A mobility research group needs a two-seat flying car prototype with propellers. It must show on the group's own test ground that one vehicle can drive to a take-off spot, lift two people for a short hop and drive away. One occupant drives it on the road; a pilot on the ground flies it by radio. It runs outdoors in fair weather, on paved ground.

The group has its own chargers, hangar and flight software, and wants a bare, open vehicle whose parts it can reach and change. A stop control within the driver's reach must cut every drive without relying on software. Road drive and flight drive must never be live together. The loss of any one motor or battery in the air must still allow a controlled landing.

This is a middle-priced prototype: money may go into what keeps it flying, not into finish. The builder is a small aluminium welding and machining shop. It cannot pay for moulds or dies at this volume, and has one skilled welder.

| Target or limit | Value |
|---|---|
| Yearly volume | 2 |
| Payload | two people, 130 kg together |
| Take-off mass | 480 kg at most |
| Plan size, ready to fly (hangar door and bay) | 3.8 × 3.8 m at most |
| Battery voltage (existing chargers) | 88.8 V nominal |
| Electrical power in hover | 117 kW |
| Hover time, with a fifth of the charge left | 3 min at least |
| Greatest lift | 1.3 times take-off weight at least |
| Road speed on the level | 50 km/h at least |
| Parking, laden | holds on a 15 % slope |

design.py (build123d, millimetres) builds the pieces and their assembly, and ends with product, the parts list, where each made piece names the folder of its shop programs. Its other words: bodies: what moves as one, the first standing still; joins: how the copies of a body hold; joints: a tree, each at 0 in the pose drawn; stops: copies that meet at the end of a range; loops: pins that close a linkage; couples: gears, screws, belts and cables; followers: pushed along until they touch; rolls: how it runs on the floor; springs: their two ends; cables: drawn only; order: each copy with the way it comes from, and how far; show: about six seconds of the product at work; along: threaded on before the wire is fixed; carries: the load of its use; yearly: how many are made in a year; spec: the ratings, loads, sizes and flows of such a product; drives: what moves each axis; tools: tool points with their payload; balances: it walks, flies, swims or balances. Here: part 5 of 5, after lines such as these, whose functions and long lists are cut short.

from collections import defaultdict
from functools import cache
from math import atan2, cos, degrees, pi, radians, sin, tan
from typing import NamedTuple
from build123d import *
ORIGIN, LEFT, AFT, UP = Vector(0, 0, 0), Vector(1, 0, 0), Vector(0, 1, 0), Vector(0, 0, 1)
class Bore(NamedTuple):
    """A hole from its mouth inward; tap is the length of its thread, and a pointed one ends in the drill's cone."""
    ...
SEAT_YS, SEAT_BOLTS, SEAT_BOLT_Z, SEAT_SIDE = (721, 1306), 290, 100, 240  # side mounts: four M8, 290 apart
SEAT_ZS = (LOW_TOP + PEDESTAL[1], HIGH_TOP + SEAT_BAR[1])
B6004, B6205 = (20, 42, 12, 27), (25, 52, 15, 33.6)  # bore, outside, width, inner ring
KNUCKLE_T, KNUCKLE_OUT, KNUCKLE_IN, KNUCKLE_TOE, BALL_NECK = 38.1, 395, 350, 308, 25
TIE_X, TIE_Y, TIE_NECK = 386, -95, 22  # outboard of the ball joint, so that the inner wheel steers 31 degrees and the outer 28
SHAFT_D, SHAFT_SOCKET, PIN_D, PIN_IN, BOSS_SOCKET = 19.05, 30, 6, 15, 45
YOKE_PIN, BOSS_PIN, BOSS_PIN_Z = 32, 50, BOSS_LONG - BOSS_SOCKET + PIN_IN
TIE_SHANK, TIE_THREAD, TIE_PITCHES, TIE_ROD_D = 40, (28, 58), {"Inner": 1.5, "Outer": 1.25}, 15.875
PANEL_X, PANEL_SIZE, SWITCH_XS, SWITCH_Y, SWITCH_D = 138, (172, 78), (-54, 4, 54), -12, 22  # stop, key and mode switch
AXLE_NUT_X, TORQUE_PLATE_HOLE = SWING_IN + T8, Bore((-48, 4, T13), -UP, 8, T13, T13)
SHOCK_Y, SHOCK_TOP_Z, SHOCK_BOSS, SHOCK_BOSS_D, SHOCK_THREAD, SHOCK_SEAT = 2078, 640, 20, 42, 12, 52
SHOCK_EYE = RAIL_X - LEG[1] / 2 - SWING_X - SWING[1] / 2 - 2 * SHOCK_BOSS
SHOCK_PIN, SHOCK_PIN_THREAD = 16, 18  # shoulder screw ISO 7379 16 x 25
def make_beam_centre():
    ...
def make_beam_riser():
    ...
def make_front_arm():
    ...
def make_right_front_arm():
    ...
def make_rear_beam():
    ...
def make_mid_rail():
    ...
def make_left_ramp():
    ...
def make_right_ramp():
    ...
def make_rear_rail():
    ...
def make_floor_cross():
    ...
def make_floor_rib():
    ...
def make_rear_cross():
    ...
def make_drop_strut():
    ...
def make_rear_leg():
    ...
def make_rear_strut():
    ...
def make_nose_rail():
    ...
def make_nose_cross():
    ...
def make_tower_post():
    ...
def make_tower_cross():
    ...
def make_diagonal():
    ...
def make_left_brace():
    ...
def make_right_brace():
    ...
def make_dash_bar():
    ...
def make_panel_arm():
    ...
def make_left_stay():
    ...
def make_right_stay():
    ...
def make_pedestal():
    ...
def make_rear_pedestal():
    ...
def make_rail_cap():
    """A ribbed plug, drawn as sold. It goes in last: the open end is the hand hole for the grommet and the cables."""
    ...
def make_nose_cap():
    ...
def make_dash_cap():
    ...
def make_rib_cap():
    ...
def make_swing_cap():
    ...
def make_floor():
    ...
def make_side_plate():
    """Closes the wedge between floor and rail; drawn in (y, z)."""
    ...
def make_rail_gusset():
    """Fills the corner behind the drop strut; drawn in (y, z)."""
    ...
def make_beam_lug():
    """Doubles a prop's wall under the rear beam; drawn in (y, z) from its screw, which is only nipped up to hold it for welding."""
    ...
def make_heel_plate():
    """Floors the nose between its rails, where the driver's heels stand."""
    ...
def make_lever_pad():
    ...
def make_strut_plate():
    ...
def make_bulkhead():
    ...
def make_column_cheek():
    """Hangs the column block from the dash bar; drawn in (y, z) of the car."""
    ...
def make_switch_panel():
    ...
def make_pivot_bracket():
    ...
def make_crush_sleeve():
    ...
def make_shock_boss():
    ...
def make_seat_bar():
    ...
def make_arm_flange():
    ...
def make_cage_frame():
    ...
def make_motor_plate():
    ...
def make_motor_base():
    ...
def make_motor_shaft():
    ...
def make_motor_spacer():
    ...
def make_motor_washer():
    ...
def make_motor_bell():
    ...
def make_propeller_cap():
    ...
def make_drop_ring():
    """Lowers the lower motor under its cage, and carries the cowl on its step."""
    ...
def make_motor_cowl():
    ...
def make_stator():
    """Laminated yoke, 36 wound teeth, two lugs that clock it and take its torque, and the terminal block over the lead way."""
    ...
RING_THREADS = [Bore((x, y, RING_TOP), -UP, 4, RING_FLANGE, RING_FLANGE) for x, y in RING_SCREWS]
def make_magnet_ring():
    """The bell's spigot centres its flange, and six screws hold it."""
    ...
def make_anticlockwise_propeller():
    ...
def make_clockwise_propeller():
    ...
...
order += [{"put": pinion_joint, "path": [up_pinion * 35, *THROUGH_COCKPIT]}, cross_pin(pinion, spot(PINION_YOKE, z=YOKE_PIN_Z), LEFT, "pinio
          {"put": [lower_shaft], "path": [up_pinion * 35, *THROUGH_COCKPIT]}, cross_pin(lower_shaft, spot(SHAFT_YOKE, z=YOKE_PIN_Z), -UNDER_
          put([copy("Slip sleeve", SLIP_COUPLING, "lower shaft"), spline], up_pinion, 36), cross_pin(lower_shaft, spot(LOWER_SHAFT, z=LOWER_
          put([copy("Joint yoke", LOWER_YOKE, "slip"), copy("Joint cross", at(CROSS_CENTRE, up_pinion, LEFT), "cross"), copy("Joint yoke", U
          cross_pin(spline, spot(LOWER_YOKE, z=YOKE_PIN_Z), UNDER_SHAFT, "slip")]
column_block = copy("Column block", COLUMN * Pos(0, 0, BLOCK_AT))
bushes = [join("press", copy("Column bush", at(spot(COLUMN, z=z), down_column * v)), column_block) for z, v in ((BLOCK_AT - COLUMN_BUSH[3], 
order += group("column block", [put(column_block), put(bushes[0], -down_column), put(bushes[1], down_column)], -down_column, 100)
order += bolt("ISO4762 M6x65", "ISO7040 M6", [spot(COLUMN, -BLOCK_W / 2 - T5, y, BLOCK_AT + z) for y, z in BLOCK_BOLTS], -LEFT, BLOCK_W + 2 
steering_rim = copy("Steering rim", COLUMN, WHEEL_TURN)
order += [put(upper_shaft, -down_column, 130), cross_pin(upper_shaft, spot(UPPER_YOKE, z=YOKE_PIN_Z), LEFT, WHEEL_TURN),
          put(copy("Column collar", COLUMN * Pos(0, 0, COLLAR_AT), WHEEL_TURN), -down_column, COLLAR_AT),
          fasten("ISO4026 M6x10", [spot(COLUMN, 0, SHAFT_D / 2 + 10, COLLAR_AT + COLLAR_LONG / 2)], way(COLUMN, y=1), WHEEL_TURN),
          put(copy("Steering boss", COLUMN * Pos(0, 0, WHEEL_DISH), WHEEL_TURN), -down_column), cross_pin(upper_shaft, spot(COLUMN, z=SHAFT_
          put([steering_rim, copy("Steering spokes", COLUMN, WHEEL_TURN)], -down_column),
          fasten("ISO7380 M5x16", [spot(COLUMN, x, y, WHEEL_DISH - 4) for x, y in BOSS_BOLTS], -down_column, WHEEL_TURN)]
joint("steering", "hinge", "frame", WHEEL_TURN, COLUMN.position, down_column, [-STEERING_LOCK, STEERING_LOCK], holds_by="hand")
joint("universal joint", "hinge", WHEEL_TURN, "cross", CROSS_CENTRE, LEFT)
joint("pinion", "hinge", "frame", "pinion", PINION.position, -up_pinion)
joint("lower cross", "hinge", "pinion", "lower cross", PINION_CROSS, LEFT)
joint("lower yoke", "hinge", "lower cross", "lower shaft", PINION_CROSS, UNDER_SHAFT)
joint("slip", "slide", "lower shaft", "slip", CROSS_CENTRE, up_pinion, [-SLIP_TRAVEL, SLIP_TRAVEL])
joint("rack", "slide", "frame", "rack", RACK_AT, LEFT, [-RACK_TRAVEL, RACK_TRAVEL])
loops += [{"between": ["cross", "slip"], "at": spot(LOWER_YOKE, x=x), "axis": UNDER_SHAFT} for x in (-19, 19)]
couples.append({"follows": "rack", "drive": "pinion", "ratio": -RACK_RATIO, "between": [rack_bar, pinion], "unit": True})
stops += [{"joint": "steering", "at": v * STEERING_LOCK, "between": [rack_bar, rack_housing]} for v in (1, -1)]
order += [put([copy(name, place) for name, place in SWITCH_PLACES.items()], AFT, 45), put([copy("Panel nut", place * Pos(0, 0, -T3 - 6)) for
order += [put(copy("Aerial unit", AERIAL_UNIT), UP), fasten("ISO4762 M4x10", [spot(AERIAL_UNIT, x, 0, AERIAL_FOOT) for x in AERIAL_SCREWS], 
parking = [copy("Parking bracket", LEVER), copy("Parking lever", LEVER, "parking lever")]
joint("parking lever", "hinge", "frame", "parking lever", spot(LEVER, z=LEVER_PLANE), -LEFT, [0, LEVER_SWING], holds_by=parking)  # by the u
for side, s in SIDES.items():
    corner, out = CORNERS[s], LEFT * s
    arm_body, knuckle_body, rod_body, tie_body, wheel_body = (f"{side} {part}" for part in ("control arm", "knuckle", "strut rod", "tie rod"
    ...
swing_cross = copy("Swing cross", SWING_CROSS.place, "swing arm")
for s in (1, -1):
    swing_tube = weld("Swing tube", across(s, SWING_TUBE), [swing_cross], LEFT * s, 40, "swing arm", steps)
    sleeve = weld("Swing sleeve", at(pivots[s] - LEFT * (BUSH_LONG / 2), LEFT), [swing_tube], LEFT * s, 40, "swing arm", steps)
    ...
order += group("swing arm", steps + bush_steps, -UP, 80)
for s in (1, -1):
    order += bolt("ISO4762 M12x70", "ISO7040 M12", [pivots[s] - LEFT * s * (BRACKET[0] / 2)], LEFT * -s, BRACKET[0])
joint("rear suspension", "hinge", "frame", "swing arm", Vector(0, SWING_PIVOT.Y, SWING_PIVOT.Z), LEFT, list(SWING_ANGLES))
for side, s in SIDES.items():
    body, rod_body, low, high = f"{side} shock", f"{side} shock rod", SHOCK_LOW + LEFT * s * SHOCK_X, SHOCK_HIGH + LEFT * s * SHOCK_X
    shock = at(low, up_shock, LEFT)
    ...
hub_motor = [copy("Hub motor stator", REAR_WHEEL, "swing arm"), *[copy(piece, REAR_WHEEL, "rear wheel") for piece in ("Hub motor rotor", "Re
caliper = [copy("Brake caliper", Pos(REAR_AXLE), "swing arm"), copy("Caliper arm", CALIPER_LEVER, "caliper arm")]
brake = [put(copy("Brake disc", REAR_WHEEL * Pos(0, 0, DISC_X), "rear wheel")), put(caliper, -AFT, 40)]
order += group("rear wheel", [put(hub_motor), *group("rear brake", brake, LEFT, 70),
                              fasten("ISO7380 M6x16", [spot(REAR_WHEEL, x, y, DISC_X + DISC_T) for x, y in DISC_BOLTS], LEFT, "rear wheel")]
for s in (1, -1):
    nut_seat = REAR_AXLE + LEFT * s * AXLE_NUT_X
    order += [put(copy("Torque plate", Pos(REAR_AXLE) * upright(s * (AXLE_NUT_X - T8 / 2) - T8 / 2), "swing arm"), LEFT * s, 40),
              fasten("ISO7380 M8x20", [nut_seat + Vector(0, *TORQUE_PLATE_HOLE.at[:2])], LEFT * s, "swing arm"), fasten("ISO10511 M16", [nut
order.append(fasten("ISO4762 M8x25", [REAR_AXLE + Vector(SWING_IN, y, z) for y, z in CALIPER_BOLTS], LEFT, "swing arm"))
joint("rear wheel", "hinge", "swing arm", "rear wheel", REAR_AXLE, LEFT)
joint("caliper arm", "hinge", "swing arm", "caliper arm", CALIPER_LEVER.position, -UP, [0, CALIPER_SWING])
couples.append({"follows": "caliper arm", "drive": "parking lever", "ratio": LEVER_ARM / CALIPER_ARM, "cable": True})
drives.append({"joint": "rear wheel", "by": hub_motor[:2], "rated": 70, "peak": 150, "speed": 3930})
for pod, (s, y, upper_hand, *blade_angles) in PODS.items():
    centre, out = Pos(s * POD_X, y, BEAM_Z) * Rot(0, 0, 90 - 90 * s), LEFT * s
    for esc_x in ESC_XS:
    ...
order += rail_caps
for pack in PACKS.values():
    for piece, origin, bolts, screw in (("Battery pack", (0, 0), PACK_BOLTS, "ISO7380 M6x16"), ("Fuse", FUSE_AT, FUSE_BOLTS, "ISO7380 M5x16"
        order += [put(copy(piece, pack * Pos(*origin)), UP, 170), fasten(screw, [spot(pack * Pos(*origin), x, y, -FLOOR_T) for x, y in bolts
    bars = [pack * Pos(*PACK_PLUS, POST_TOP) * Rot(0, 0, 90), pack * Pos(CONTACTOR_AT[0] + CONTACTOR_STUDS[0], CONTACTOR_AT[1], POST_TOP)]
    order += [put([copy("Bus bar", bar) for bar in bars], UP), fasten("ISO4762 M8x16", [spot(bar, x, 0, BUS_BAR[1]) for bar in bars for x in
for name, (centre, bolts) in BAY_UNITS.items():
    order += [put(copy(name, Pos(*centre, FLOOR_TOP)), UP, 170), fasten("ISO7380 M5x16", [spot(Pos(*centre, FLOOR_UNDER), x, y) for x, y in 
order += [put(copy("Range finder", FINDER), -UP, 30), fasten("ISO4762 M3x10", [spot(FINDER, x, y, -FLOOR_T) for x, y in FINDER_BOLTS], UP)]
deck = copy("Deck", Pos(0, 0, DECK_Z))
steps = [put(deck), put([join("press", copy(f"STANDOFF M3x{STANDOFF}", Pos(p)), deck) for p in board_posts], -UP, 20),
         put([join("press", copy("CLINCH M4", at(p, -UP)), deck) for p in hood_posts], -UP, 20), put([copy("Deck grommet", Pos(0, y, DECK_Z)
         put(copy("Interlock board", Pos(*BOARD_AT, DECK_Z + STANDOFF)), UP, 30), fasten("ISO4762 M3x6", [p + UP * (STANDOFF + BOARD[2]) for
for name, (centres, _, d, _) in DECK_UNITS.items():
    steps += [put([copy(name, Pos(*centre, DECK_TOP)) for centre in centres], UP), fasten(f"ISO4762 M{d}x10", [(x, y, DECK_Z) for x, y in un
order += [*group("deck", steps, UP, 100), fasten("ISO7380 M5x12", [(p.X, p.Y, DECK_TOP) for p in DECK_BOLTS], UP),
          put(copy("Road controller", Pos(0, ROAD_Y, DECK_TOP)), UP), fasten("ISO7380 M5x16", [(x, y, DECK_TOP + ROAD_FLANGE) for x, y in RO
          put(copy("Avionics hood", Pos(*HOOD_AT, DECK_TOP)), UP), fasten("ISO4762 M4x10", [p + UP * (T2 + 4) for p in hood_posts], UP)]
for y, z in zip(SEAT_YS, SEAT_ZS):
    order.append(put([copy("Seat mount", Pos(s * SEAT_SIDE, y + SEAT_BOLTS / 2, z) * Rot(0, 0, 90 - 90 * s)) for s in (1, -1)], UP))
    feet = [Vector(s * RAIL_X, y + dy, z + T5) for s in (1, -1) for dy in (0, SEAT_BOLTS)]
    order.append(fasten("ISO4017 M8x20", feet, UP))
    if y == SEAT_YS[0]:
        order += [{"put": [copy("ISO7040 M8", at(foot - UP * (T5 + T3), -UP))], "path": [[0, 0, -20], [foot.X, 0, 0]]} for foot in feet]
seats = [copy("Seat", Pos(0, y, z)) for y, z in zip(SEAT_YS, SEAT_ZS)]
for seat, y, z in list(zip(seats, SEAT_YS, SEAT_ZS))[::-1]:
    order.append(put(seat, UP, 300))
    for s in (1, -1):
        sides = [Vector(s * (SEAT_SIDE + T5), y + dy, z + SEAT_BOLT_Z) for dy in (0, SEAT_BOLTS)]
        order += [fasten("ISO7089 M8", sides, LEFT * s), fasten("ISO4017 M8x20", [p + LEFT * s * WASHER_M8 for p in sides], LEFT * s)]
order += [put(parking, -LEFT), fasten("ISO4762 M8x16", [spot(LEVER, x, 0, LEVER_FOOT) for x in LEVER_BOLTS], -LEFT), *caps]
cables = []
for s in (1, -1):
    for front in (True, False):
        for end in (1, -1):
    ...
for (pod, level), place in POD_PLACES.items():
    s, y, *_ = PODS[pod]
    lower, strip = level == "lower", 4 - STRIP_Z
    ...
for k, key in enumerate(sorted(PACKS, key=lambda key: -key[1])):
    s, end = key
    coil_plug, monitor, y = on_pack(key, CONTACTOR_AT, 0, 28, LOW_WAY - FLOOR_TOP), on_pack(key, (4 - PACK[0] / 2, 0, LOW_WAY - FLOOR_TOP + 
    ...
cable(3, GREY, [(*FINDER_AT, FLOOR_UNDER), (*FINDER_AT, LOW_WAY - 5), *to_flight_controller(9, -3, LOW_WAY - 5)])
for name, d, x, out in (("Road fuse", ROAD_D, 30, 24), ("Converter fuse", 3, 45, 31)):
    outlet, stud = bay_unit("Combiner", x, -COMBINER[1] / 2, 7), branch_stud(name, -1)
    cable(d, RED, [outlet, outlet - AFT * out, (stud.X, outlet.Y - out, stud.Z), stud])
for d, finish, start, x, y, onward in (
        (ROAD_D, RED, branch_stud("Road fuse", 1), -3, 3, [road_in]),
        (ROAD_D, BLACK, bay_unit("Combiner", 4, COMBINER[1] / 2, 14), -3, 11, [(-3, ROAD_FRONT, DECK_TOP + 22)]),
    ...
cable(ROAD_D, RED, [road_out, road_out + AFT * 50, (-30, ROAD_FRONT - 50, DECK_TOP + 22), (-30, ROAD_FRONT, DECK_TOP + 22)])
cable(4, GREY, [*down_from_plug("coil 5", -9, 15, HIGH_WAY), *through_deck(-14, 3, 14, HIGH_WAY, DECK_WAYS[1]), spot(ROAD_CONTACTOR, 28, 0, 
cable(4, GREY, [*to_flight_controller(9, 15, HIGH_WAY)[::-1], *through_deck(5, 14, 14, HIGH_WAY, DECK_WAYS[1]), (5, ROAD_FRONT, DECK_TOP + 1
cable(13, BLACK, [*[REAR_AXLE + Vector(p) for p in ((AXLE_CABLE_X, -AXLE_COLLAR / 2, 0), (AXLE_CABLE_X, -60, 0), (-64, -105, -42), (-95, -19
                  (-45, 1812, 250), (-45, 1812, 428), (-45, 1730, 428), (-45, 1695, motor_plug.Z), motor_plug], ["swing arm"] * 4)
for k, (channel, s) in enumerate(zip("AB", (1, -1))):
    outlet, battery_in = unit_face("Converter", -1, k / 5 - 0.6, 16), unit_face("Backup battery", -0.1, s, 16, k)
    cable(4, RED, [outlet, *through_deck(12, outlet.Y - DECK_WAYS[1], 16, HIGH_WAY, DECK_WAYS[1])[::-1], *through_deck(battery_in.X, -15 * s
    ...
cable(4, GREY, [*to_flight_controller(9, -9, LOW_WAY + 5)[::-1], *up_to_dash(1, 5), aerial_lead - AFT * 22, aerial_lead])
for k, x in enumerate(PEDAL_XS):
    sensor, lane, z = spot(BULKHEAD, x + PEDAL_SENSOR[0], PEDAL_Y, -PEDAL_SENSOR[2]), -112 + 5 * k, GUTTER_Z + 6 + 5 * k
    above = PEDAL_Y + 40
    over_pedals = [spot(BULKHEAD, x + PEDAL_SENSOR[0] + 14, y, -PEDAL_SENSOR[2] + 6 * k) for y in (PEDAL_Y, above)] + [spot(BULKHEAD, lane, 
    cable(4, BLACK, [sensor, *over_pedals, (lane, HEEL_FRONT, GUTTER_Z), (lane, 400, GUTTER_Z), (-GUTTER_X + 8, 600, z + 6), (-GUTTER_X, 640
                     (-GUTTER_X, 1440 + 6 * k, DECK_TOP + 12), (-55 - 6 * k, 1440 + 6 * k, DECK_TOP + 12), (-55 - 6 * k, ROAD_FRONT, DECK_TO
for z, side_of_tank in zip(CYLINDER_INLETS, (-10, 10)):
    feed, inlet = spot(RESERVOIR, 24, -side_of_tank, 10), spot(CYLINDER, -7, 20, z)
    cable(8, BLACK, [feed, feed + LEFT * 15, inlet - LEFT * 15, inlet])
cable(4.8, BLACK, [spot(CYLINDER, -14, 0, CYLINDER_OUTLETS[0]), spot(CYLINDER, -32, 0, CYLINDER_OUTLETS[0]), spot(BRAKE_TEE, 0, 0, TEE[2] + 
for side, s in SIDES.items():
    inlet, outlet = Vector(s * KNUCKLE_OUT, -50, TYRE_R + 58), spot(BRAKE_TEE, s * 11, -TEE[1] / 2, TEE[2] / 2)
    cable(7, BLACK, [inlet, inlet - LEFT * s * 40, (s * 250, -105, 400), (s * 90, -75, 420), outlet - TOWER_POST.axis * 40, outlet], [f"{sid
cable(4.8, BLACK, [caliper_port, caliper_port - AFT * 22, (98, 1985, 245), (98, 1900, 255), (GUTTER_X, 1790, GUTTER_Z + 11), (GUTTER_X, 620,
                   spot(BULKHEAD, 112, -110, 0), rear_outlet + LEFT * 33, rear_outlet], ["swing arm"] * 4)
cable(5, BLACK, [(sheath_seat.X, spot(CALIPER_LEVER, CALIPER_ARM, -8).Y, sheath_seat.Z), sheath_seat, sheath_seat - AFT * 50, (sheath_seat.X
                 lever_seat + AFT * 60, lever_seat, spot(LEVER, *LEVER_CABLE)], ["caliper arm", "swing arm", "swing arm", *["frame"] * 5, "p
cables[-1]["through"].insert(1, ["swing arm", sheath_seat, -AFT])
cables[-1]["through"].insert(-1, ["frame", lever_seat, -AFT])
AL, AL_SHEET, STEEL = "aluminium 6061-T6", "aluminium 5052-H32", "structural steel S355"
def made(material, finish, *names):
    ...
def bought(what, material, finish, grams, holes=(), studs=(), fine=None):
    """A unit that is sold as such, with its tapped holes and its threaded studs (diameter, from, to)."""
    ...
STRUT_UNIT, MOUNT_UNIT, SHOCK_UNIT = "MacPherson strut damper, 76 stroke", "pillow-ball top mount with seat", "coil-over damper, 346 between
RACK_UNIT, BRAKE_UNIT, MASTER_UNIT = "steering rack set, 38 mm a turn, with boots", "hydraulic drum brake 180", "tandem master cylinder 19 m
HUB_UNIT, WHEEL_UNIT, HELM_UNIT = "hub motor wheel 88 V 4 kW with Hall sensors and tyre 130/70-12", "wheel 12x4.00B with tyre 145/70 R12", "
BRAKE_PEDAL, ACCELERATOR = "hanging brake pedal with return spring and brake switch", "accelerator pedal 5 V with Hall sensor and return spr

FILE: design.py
BUSH_UNIT, BALL_UNIT, END_UNIT, JOINT_UNIT = "bonded suspension bush 12x41, rubber outside, for a bore of 28", "ball joint M12, bolt-on", "tie rod end, stud M10, shank M10x", "universal joint, bore 19.05"
RESERVOIR_UNIT, SLIP_UNIT = "twin-chamber brake fluid reservoir with foot", "splined slip coupling for steering shafts 19.05, 44 travel"
PARKING_UNIT, CALIPER_UNIT = "parking brake lever with ratchet and release button", "hydraulic brake caliper with pads and a sprung cable arm for parking"
CONTACTOR = "with a timed precharge relay, both open when off, and terminal covers, coil 12 V 0.25 A"
SWITCH_NECK = [(SWITCH_D, (0, 0, 0), (0, 0, -14))]

pieces = {
    **made(AL, "aluminium", "Beam centre", "Beam riser", "Front arm", "Rear beam", "Mid rail", "Left ramp", "Right ramp", "Rear rail", "Floor cross", "Floor rib", "Rear cross", "Drop strut", "Rear leg",
           "Rear strut", "Nose rail", "Nose cross", "Tower post", "Tower cross", "Diagonal", "Left brace", "Right brace", "Dash bar", "Left stay", "Right stay", "Floor", "Side plate",
           "Strut plate", "Bulkhead", "Column cheek", "Switch panel", "Pivot bracket", "Crush sleeve", "Shock boss", "Seat bar", "Arm flange", "Cage frame", "Motor plate", "Motor spacer", "Drop ring",
           "Column block", "Column collar", "Swing tube", "Swing cross", "Swing sleeve", "Dropout", "Nose cap", "Dash cap", "Rib cap", "Swing cap",
           "Right front arm", "Heel plate", "Lever pad", "Rail gusset", "Beam lug", "Panel arm"),
    **made(AL, "#1a1a1c anodised", "Motor base", "Motor bell", "Steering boss"),
    **made(AL, "#d8452e anodised", "Propeller cap"),
    **made(AL_SHEET, "#1a1a1c anodised", "Seat mount"),
    **made(AL_SHEET, "aluminium", "Deck", "Pedestal", "Rear pedestal"),
    **made("copper", "tin", "Bus bar"),
    **made("aluminium 7075-T6", "aluminium", "Knuckle"),
    **made(STEEL, "black paint", "Control arm", "Arm sleeve"),
    **made(STEEL, "zinc steel", "Steering arm"),
    **made("alloy steel 42CrMo4", "zinc steel", "Motor shaft", "Stub axle"),  # bar that is sold quenched and tempered
    **made("steel C45", "zinc steel", "Wheel hub", "Hub spacer", "Tie rod", "Hub washer", "Motor washer"),
    **made("steel C45", "black paint", "Upper shaft", "Lower shaft"),
    **made("wear steel 450 HB", "black paint", "Torque plate"),
    **made("stainless steel 420", "stainless steel", "Brake disc"),
    **made("spring steel", "black paint", "Front spring"),
    **made("spring steel", "#f0b000 paint", "Rear spring"),
    **made("acetal (POM)", "black plastic", "Column bush"),
    **made("PA12", "#3c3e42 plastic", "Motor cowl", "Avionics hood"),
    **made("FR4", "green plastic", "Interlock board"),
    "Stator": bought("wound motor stator 136x40, 36 slots, class H with thermistor, 88 V 15 kW for five minutes, 22 kW peak, 54 rpm/V", "copper", "copper", 2400),
    "Magnet ring": bought("flanged motor rotor ring 148 with 42 magnets for 180 C", "steel", "black paint", 920, RING_THREADS),
    "Motor bearing inner ring": {"bought": "BEARING 6004"},
    "Motor bearing outer ring": {"bought": "BEARING 6004"},
    "Wheel bearing inner ring": {"bought": "BEARING 6205"},
    "Wheel bearing outer ring": {"bought": "BEARING 6205"},
    "Anticlockwise propeller": bought("three-blade carbon propeller 47x19 CCW", "carbon fibre", "#1c1c1e paint", 850),
    "Clockwise propeller": bought("three-blade carbon propeller 47x19 CW", "carbon fibre", "#1c1c1e paint", 850),
    "Rotor controller": bought("sensorless motor controller 110 V 250 A, 400 A peak, isolated CAN and PWM", "aluminium", "#1a1a1c paint", 620),
    "Strut body": bought(STRUT_UNIT, "steel", "black paint", 1900),
    "Strut rod": bought(STRUT_UNIT, "steel", "chrome", 520, studs=[(12, (0, 0, STRUT_ROD_END), (0, 0, STRUT_ROD_END + 15))]),
    "Strut cap": bought(MOUNT_UNIT, "steel", "black paint", 420, STRUT_CAP_THREADS),
    "Top mount": bought(MOUNT_UNIT, "aluminium", "aluminium", 260, TOP_MOUNT_THREADS),
    "Front buffer": bought("bump stop 44x35 for a rod of 18", "rubber NR", "black rubber", 38),
    "Rear buffer": bought("bump stop 34x40 for a rod of 12", "rubber NR", "black rubber", 27),
    "Ball stud": bought(BALL_UNIT, "steel", "zinc steel", 100, studs=[(12, (0, 0, BALL_NECK), (0, 0, BALL_NECK + 29))]),
    "Ball housing": bought(BALL_UNIT, "steel", "zinc steel", 220),
    **{f"{end} rod end stud": bought(f"{END_UNIT}{pitch}", "steel", "zinc steel", 55, studs=[(10, (0, 0, TIE_NECK), (0, 0, TIE_NECK + 23))]) for end, pitch in TIE_PITCHES.items()},
    **{f"{end} rod end": bought(f"{END_UNIT}{pitch}", "steel", "zinc steel", 85, studs=[(10, *[(x, 0, 0) for x in TIE_THREAD])], fine=pitch) for end, pitch in TIE_PITCHES.items()},
    "Yoke pin": bought(f"hardened dowel pin ISO 8734 {PIN_D}x{YOKE_PIN}", "steel", "steel", 7),
    "Boss pin": bought(f"hardened dowel pin ISO 8734 {PIN_D}x{BOSS_PIN}", "steel", "steel", 11),
    "Bush core": bought(BUSH_UNIT, "steel", "zinc steel", 45),
    "Bush rubber": bought(BUSH_UNIT, "rubber NR", "black rubber", 40),
    "Brake plate": bought(BRAKE_UNIT + ", back plate with shoes", "steel", "black paint", 1600),
    "Brake drum": bought(BRAKE_UNIT + ", drum", "cast iron", "black paint", 2100),
    "Front rim": bought(WHEEL_UNIT, "steel", "#8e9298 paint", 3900),
    "Front tyre": bought(WHEEL_UNIT, "rubber NR", "black rubber", 4600),
    "Wheel cover": bought("clip-on wheel cover 12 inch", "ABS", "#c8ccd2 paint", 420),
    "Steering rim": bought(HELM_UNIT, "aluminium", "#1f5fb8 plastic", 600),
    "Steering spokes": bought(HELM_UNIT, "aluminium", "#1a1a1c paint", 350),
    "Joint yoke": bought(JOINT_UNIT, "steel", "zinc steel", 170),
    "Joint cross": bought(JOINT_UNIT, "steel", "steel", 55),
    "Slip spline": bought(SLIP_UNIT, "steel", "zinc steel", 215),
    "Slip sleeve": bought(SLIP_UNIT, "steel", "black paint", 430),
    "Rack housing": bought(RACK_UNIT, "aluminium", "aluminium", 450, RACK_THREADS),
    "Rack bar": bought(RACK_UNIT, "steel", "steel", 980),
    "Rack pinion": bought(RACK_UNIT, "steel", "steel", 230),
    "Rack boot": bought(RACK_UNIT, "rubber EPDM", "black rubber", 30),
    "Brake bracket": bought(BRAKE_PEDAL, "steel", "zinc steel", 200, PEDAL_THREADS),
    "Brake pedal": bought(BRAKE_PEDAL, "steel", "zinc steel", 480),
    "Accelerator bracket": bought(ACCELERATOR, "aluminium", "black paint", 120, PEDAL_THREADS),
    "Accelerator pedal": bought(ACCELERATOR, "aluminium", "aluminium", 180),
    "Master cylinder": bought(MASTER_UNIT, "aluminium", "aluminium", 280, CYLINDER_THREADS),
    "Master piston": bought(MASTER_UNIT, "steel", "steel", 60),
    "Fluid reservoir": bought(RESERVOIR_UNIT, "PP", "#e8e4d4 plastic", 120, RESERVOIR_THREADS),
    "Reservoir cap": bought(RESERVOIR_UNIT, "PP", "black plastic", 15),
    "Brake tee": bought("three-way brake line union", "brass", "brass", 85, TEE_THREADS),
    "Parking bracket": bought(PARKING_UNIT, "steel", "zinc steel", 430),
    "Parking lever": bought(PARKING_UNIT, "steel", "black paint", 380),
    "Stop button": bought("shrouded emergency stop button 22 mm, two poles, 24 V 6 A", "PA6", "red plastic", 60, studs=SWITCH_NECK),
    "Key switch": bought("master key switch 22 mm, two poles, 24 V 6 A", "zinc", "chrome", 40, studs=SWITCH_NECK),
    "Mode switch": bought("mode switch 22 mm, pull to turn, two poles, fly-off-road, 24 V 3 A", "PA6", "black plastic", 25, studs=SWITCH_NECK),
    "Panel nut": bought("panel nut M22x1", "brass", "chrome", 8, [Bore(ORIGIN, UP, SWITCH_D, 6, 6)]),
    "Hub motor stator": bought(HUB_UNIT, "steel", "steel", 7200, studs=[(16, (0, 0, s * AXLE_NUT_X), (0, 0, s * AXLE_END)) for s in (1, -1)]),
    "Hub motor rotor": bought(HUB_UNIT, "aluminium", "black paint", 4600, DISC_THREADS),
    "Rear rim": bought(HUB_UNIT, "aluminium", "aluminium", 1500),
    "Rear tyre": bought(HUB_UNIT, "rubber NR", "black rubber", 3500),
    "Brake caliper": bought(CALIPER_UNIT, "aluminium", "black paint", 560, CALIPER_THREADS),
    "Caliper arm": bought(CALIPER_UNIT, "steel", "zinc steel", 70),
    "Shock body": bought(SHOCK_UNIT, "aluminium", "aluminium", 520),
    "Shock rod": bought(SHOCK_UNIT, "steel", "chrome", 210, studs=[(10, (0, 0, SHOCK_ROD_END), (0, 0, SHOCK_ROD_END - 16))]),
    "Shock foot": bought("damper eye with seat, M10", "aluminium", "aluminium", 130, SHOCK_FOOT_THREADS),
    "Shoulder screw": bought("shoulder screw ISO 7379 16x25 M12", "steel", "blackened steel", 90, studs=[(SHOCK_THREAD, (0, 0, -SHOCK_EYE), (0, 0, -SHOCK_EYE - SHOCK_PIN_THREAD))]),
    "Seat": bought("high-back bucket seat, composite shell with foam and cloth", "glass fibre", "#1e1f22 fabric", 7000, SEAT_THREADS),
    "Battery pack": bought("lithium battery pack 24S 88.8 V 29 Ah 400 A, 700 A peak, in a metal case with service plug, protection and insulation monitor, and thermistors", "aluminium", "#2a2b2e paint", 16000, PACK_THREADS),
    "Fuse": bought("traction fuse 150 V 630 A in covered holder", "PA6", "#e8e4d4 plastic", 170, FUSE_THREADS),
    "Converter fuse": bought("fuse 150 V 3 A in covered holder", "PA6", "#e8e4d4 plastic", 60, BRANCH_THREADS),
    "Road fuse": bought("fuse 150 V 100 A in covered holder", "PA6", "#e8e4d4 plastic", 70, BRANCH_THREADS),
    "Contactor": bought(f"contactor 500 A {CONTACTOR}", "PA6", "black plastic", 430, CONTACTOR_THREADS),
    "Road contactor": bought(f"contactor 150 A {CONTACTOR}", "PA6", "black plastic", 350, unit_threads("Road contactor")),
    "Combiner": bought("diode combiner 150 V, four inputs each fused at 100 A", "aluminium", "#1a1a1c paint", 520, COMBINER_THREADS),
    "Range finder": bought("laser range finder 12 V 0.8 W", "ABS", "black plastic", 12, FINDER_THREADS),
    "Flight controller": bought("triple flight controller 12 V 5 W with two supply inputs, barometers, and gyroscopes and accelerometers on dampers", "aluminium", "#e07820 paint", 150,
                                unit_threads("Flight controller")),
    "Aerial unit": bought("compass, satellite receiver and radio link with aerials, CAN, 12 V 1.5 W", "ABS", "black plastic", 50),
    "Converter": bought("twin isolated DC converter 110 V to 12 V 60 W with remote on, set to 13.8 V", "aluminium", "aluminium", 280, unit_threads("Converter")),
    "Backup battery": bought("backup battery 12.8 V 1.5 Ah LiFePO4 with protection and thermistor", "ABS", "blue plastic", 170, unit_threads("Backup battery")),
    "Road controller": bought("hub motor controller 110 V 120 A", "aluminium", "#1a1a1c paint", 1700),
    "Rail grommet": bought("rubber grommet 40 x 3", "rubber EPDM", "black rubber", 4),
    "Beam grommet": bought("rubber grommet 35 x 4.8", "rubber EPDM", "black rubber", 3),
    "Foot grommet": bought("rubber grommet 35 x 3", "rubber EPDM", "black rubber", 3),
    "Deck grommet": bought("rubber grommet 50 x 2.3", "rubber EPDM", "black rubber", 5),
    "Rail cap": bought("ribbed plug for square tube 50.8 x 3", "TPE", "#c8ccd2 plastic", 11),
    **{name: {"bought": name, "finish": "zinc steel"} for name in ("ISO4017 M8x20", "ISO7089 M8")},
}

pieces |= {name: {"bought": name} for name in places if name not in pieces}
ROTORS = [drive["joint"] for drive in drives[1:]]

if __name__ == "__main__":

    def copies(name, piece):
        return [place * piece for place in places[name]]

    assembly = Compound(children=[
        *copies("Floor", make_floor()),  # Floor
        *copies("Floor cross", make_floor_cross()),  # Floor cross
        *copies("Floor rib", make_floor_rib()),  # Floor rib
        *copies("Rib cap", make_rib_cap()),  # Rib cap
        *copies("Mid rail", make_mid_rail()),  # Mid rail
        *copies("Left ramp", make_left_ramp()),  # Left ramp
        *copies("Rear rail", make_rear_rail()),  # Rear rail
        *copies("Drop strut", make_drop_strut()),  # Drop strut
        *copies("Rail gusset", make_rail_gusset()),  # Rail gusset
        *copies("Side plate", make_side_plate()),  # Side plate
        *copies("Nose rail", make_nose_rail()),  # Nose rail
        *copies("Rail cap", make_rail_cap()),  # Rail cap
        *copies("Nose cap", make_nose_cap()),  # Nose cap
        *copies("Heel plate", make_heel_plate()),  # Heel plate
        *copies("Lever pad", make_lever_pad()),  # Lever pad
        *copies("Right ramp", make_right_ramp()),  # Right ramp
        *copies("Rear cross", make_rear_cross()),  # Rear cross
        *copies("Nose cross", make_nose_cross()),  # Nose cross
        *copies("Crush sleeve", make_crush_sleeve()),  # Crush sleeve
        *copies("Tower post", make_tower_post()),  # Tower post
        *copies("Diagonal", make_diagonal()),  # Diagonal
        *copies("Pivot bracket", make_pivot_bracket()),  # Pivot bracket
        *copies("Rear leg", make_rear_leg()),  # Rear leg
        *copies("Rear strut", make_rear_strut()),  # Rear strut
        *copies("Shock boss", make_shock_boss()),  # Shock boss
        *copies("Pedestal", make_pedestal()),  # Pedestal
        *copies("Rear pedestal", make_rear_pedestal()),  # Rear pedestal
        *copies("Seat bar", make_seat_bar()),  # Seat bar
        *copies("Tower cross", make_tower_cross()),  # Tower cross
        *copies("Bulkhead", make_bulkhead()),  # Bulkhead
        *copies("Beam centre", make_beam_centre()),  # Beam centre
        *copies("Rear beam", make_rear_beam()),  # Rear beam
        *copies("Beam lug", make_beam_lug()),  # Beam lug
        *copies("Beam riser", make_beam_riser()),  # Beam riser
        *copies("Front arm", make_front_arm()),  # Front arm
        *copies("Right front arm", make_right_front_arm()),  # Right front arm
        *copies("Strut plate", make_strut_plate()),  # Strut plate
        *copies("Arm flange", make_arm_flange()),  # Arm flange
        *copies("Left brace", make_left_brace()),  # Left brace
        *copies("Left stay", make_left_stay()),  # Left stay
        *copies("Right brace", make_right_brace()),  # Right brace
        *copies("Right stay", make_right_stay()),  # Right stay
        *copies("Dash bar", make_dash_bar()),  # Dash bar
        *copies("Column cheek", make_column_cheek()),  # Column cheek
        *copies("Dash cap", make_dash_cap()),  # Dash cap
        *copies("Panel arm", make_panel_arm()),  # Panel arm
        *copies("Switch panel", make_switch_panel()),  # Switch panel
        *copies("Rack housing", make_rack_housing()),  # Rack housing
        *copies("Rack bar", make_rack_bar()),  # Rack bar
        *copies("Rack pinion", make_rack_pinion()),  # Rack pinion
        *copies("Rack boot", make_rack_boot()),  # Rack boot
        *copies("Lower shaft", make_lower_shaft()),  # Lower shaft
        *copies("Slip spline", make_slip_spline()),  # Slip spline
        *copies("Slip sleeve", make_slip_sleeve()),  # Slip sleeve
        *copies("Upper shaft", make_upper_shaft()),  # Upper shaft
        *copies("Yoke pin", make_yoke_pin()),  # Yoke pin
        *copies("Joint yoke", make_joint_yoke()),  # Joint yoke
        *copies("Joint cross", make_joint_cross()),  # Joint cross
        *copies("Column block", make_column_block()),  # Column block
        *copies("Column bush", make_column_bush()),  # Column bush
        *copies("Steering rim", make_steering_rim()),  # Steering rim
        *copies("Column collar", make_column_collar()),  # Column collar
        *copies("Steering boss", make_steering_boss()),  # Steering boss
        *copies("Boss pin", make_boss_pin()),  # Boss pin
        *copies("Steering spokes", make_steering_spokes()),  # Steering spokes
        *copies("Brake bracket", make_pedal_bracket()),  # Brake bracket
        *copies("Brake pedal", make_brake_pedal()),  # Brake pedal
        *copies("Accelerator bracket", make_pedal_bracket()),  # Accelerator bracket
        *copies("Accelerator pedal", make_accelerator_pedal()),  # Accelerator pedal
        *copies("Master piston", make_master_piston()),  # Master piston
        *copies("Master cylinder", make_master_cylinder()),  # Master cylinder
        *copies("Fluid reservoir", make_fluid_reservoir()),  # Fluid reservoir
        *copies("Reservoir cap", make_reservoir_cap()),  # Reservoir cap
        *copies("Brake tee", make_brake_tee()),  # Brake tee
        *copies("Stop button", make_stop_button()),  # Stop button
        *copies("Key switch", make_key_switch()),  # Key switch
        *copies("Mode switch", make_mode_switch()),  # Mode switch
        *copies("Panel nut", make_panel_nut()),  # Panel nut
        *copies("Aerial unit", make_aerial_unit()),  # Aerial unit
        *copies("Parking bracket", make_parking_bracket()),  # Parking bracket
        *copies("Parking lever", make_parking_lever()),  # Parking lever
        *copies("Control arm", make_control_arm()),  # Control arm
        *copies("Arm sleeve", make_arm_sleeve()),  # Arm sleeve
        *copies("Bush core", make_bush_core()),  # Bush core
        *copies("Bush rubber", make_bush_rubber()),  # Bush rubber
        *copies("Knuckle", make_knuckle()),  # Knuckle
        *copies("Stub axle", make_stub_axle()),  # Stub axle
        *copies("Brake plate", make_brake_plate()),  # Brake plate
        *copies("Steering arm", make_steering_arm()),  # Steering arm
        *copies("Ball stud", make_ball_stud()),  # Ball stud
        *copies("Ball housing", make_ball_housing()),  # Ball housing
        *copies("Strut body", make_strut_body()),  # Strut body
        *copies("Strut rod", make_strut_rod()),  # Strut rod
        *copies("Strut cap", make_strut_cap()),  # Strut cap
        *copies("Front buffer", make_front_buffer()),  # Front buffer
        *copies("Front spring", make_front_spring()),  # Front spring
        *copies("Top mount", make_top_mount()),  # Top mount
        *copies("Tie rod", make_tie_rod()),  # Tie rod
        *copies("Inner rod end", make_rod_end()),  # Inner rod end
        *copies("Inner rod end stud", make_rod_end_stud()),  # Inner rod end stud
        *copies("Outer rod end", make_rod_end()),  # Outer rod end
        *copies("Outer rod end stud", make_rod_end_stud()),  # Outer rod end stud
        *copies("Wheel hub", make_wheel_hub()),  # Wheel hub
        *copies("Wheel bearing inner ring", bearing_ring(B6205, False)),  # Wheel bearing inner ring
        *copies("Wheel bearing outer ring", bearing_ring(B6205, True)),  # Wheel bearing outer ring
        *copies("Hub spacer", make_hub_spacer()),  # Hub spacer
        *copies("Hub washer", make_hub_washer()),  # Hub washer
        *copies("Front rim", make_front_rim()),  # Front rim
        *copies("Front tyre", make_front_tyre()),  # Front tyre
        *copies("Wheel cover", make_wheel_cover()),  # Wheel cover
        *copies("Brake drum", make_brake_drum()),  # Brake drum
        *copies("Swing cross", make_swing_cross()),  # Swing cross
        *copies("Swing tube", make_swing_tube()),  # Swing tube
        *copies("Swing sleeve", make_swing_sleeve()),  # Swing sleeve
        *copies("Dropout", make_dropout()),  # Dropout
        *copies("Swing cap", make_swing_cap()),  # Swing cap
        *copies("Shock body", make_shock_body()),  # Shock body
        *copies("Shock rod", make_shock_rod()),  # Shock rod
        *copies("Rear buffer", make_rear_buffer()),  # Rear buffer
        *copies("Rear spring", make_rear_spring()),  # Rear spring
        *copies("Shock foot", make_shock_foot()),  # Shock foot
        *copies("Shoulder screw", make_shoulder_screw()),  # Shoulder screw
        *copies("Hub motor stator", make_hub_motor_stator()),  # Hub motor stator
        *copies("Hub motor rotor", make_hub_motor_rotor()),  # Hub motor rotor
        *copies("Rear rim", make_rear_rim()),  # Rear rim
        *copies("Rear tyre", make_rear_tyre()),  # Rear tyre
        *copies("Brake disc", make_brake_disc()),  # Brake disc
        *copies("Brake caliper", make_brake_caliper()),  # Brake caliper
        *copies("Caliper arm", make_caliper_arm()),  # Caliper arm
        *copies("Torque plate", make_torque_plate()),  # Torque plate
        *copies("Rotor controller", make_rotor_controller()),  # Rotor controller
        *copies("Motor base", make_motor_base()),  # Motor base
        *copies("Motor shaft", make_motor_shaft()),  # Motor shaft
        *copies("Motor bearing inner ring", bearing_ring(B6004, False)),  # Motor bearing inner ring
        *copies("Motor bearing outer ring", bearing_ring(B6004, True)),  # Motor bearing outer ring
        *copies("Stator", make_stator()),  # Stator
        *copies("Motor bell", make_motor_bell()),  # Motor bell
        *copies("Magnet ring", make_magnet_ring()),  # Magnet ring
        *copies("Motor spacer", make_motor_spacer()),  # Motor spacer
        *copies("Motor washer", make_motor_washer()),  # Motor washer
        *copies("Motor plate", make_motor_plate()),  # Motor plate
        *copies("Clockwise propeller", make_clockwise_propeller()),  # Clockwise propeller
        *copies("Propeller cap", make_propeller_cap()),  # Propeller cap
        *copies("Drop ring", make_drop_ring()),  # Drop ring
        *copies("Motor cowl", make_motor_cowl()),  # Motor cowl
        *copies("Anticlockwise propeller", make_anticlockwise_propeller()),  # Anticlockwise propeller
        *copies("Cage frame", make_cage_frame()),  # Cage frame
        *copies("Rail grommet", make_rail_grommet()),  # Rail grommet
        *copies("Beam grommet", make_beam_grommet()),  # Beam grommet
        *copies("Foot grommet", make_foot_grommet()),  # Foot grommet
        *copies("Battery pack", make_battery_pack()),  # Battery pack
        *copies("Fuse", make_fuse()),  # Fuse
        *copies("Contactor", make_contactor()),  # Contactor
        *copies("Bus bar", make_bus_bar()),  # Bus bar
        *copies("Combiner", make_combiner()),  # Combiner
        *copies("Road contactor", make_road_contactor()),  # Road contactor
        *copies("Converter fuse", make_branch_fuse()),  # Converter fuse
        *copies("Road fuse", make_branch_fuse()),  # Road fuse
        *copies("Range finder", make_range_finder()),  # Range finder
        *copies("Deck", make_deck()),  # Deck
        *copies("Deck grommet", make_deck_grommet()),  # Deck grommet
        *copies("Interlock board", make_interlock_board()),  # Interlock board
        *copies("Flight controller", make_flight_controller()),  # Flight controller
        *copies("Converter", make_converter()),  # Converter
        *copies("Backup battery", make_backup_battery()),  # Backup battery
        *copies("Avionics hood", make_avionics_hood()),  # Avionics hood
        *copies("Road controller", make_road_controller()),  # Road controller
        *copies("Seat mount", make_seat_mount()),  # Seat mount
        *copies("Seat", make_seat()),  # Seat
        *copies("CLINCH M4", standard("CLINCH M4")),  # CLINCH M4
        *copies("ISO7040 M10", standard("ISO7040 M10")),  # ISO7040 M10
        *copies("ISO7040 M12", standard("ISO7040 M12")),  # ISO7040 M12
        *copies("ISO10511 M16", standard("ISO10511 M16")),  # ISO10511 M16
        *copies("ISO10511 M16x1.5", standard("ISO10511 M16x1.5")),  # ISO10511 M16x1.5
        *copies("ISO10511 M20x1.5", standard("ISO10511 M20x1.5")),  # ISO10511 M20x1.5
        *copies("ISO7040 M6", standard("ISO7040 M6")),  # ISO7040 M6
        *copies("ISO7040 M8", standard("ISO7040 M8")),  # ISO7040 M8
        *copies("ISO4017 M12x25", standard("ISO4017 M12x25")),  # ISO4017 M12x25
        *copies("ISO4017 M8x20", standard("ISO4017 M8x20")),  # ISO4017 M8x20
        *copies("ISO4026 M6x10", standard("ISO4026 M6x10")),  # ISO4026 M6x10
        *copies("ISO4035 M10x1.25", standard("ISO4035 M10x1.25")),  # ISO4035 M10x1.25
        *copies("ISO4035 M10x1.5", standard("ISO4035 M10x1.5")),  # ISO4035 M10x1.5
        *copies("ISO4762 M10x20", standard("ISO4762 M10x20")),  # ISO4762 M10x20
        *copies("ISO4762 M12x65", standard("ISO4762 M12x65")),  # ISO4762 M12x65
        *copies("ISO4762 M12x70", standard("ISO4762 M12x70")),  # ISO4762 M12x70
        *copies("ISO4762 M3x10", standard("ISO4762 M3x10")),  # ISO4762 M3x10
        *copies("ISO4762 M3x6", standard("ISO4762 M3x6")),  # ISO4762 M3x6
        *copies("ISO4762 M4x10", standard("ISO4762 M4x10")),  # ISO4762 M4x10
        *copies("ISO4762 M5x10", standard("ISO4762 M5x10")),  # ISO4762 M5x10
        *copies("ISO4762 M6x16", standard("ISO4762 M6x16")),  # ISO4762 M6x16
        *copies("ISO4762 M6x45", standard("ISO4762 M6x45")),  # ISO4762 M6x45
        *copies("ISO4762 M6x65", standard("ISO4762 M6x65")),  # ISO4762 M6x65
        *copies("ISO4762 M8x16", standard("ISO4762 M8x16")),  # ISO4762 M8x16
        *copies("ISO4762 M8x20", standard("ISO4762 M8x20")),  # ISO4762 M8x20
        *copies("ISO4762 M8x25", standard("ISO4762 M8x25")),  # ISO4762 M8x25
        *copies("ISO4762 M8x30", standard("ISO4762 M8x30")),  # ISO4762 M8x30
        *copies("ISO4762 M8x45", standard("ISO4762 M8x45")),  # ISO4762 M8x45
        *copies("ISO4762 M8x60", standard("ISO4762 M8x60")),  # ISO4762 M8x60
        *copies("ISO7089 M8", standard("ISO7089 M8")),  # ISO7089 M8
        *copies("ISO7380 M10x25", standard("ISO7380 M10x25")),  # ISO7380 M10x25
        *copies("ISO7380 M4x8", standard("ISO7380 M4x8")),  # ISO7380 M4x8
        *copies("ISO7380 M5x12", standard("ISO7380 M5x12")),  # ISO7380 M5x12
        *copies("ISO7380 M5x16", standard("ISO7380 M5x16")),  # ISO7380 M5x16
        *copies("ISO7380 M6x16", standard("ISO7380 M6x16")),  # ISO7380 M6x16
        *copies("ISO7380 M6x8", standard("ISO7380 M6x8")),  # ISO7380 M6x8
        *copies("ISO7380 M8x20", standard("ISO7380 M8x20")),  # ISO7380 M8x20
        *copies("STANDOFF M3x8", standard("STANDOFF M3x8")),  # STANDOFF M3x8
    ])

product = {
    "name": "Two-seat flying car prototype",
    "yearly": 2,
    "pieces": pieces,
    "bodies": dict(bodies),
    "joins": joins,
    "joints": joints,
    "stops": stops,
    "loops": loops,
    "couples": couples,
    "followers": followers,
    "springs": springs,
    "drives": drives,
    "rolls": {"along": [0, -1, 0], "wheels": [["left wheel", "Front tyre-1"], ["right wheel", "Front tyre-2"], ["rear wheel", "Rear tyre-1"]], "driven_by": "rear wheel"},
    "balances": True,
    "tools": [{"on": seat, "at": [0, y + 180, z + 250], "payload_kg": 65} for seat, y, z in zip(seats, SEAT_YS, SEAT_ZS)],
    "carries": [{"on": seats, "newtons": 1300}],
    "cables": cables,
    "order": order,
    "show": [
        {"move": {"rear wheel": 180, "steering": 300, "accelerator pedal": 12}, "seconds": 1},
        {"move": {"rear wheel": 360, "steering": -300}, "seconds": 1.2},
        {"move": {"steering": 0, "accelerator pedal": 0, "brake pedal": 14, "left suspension": 4, "right suspension": 4, "rear suspension": 2}, "seconds": 0.8},
        {"move": {"brake pedal": 0, "parking lever": 30, "left suspension": 0, "right suspension": 0, "rear suspension": 0, **dict.fromkeys(ROTORS, 360)}, "seconds": 1},
        {"move": dict.fromkeys(ROTORS, 2160), "seconds": 2, "steady": True},
    ],
    "spec": {"grams": 270000, "volts": 88.8, "watts": 117000},
}
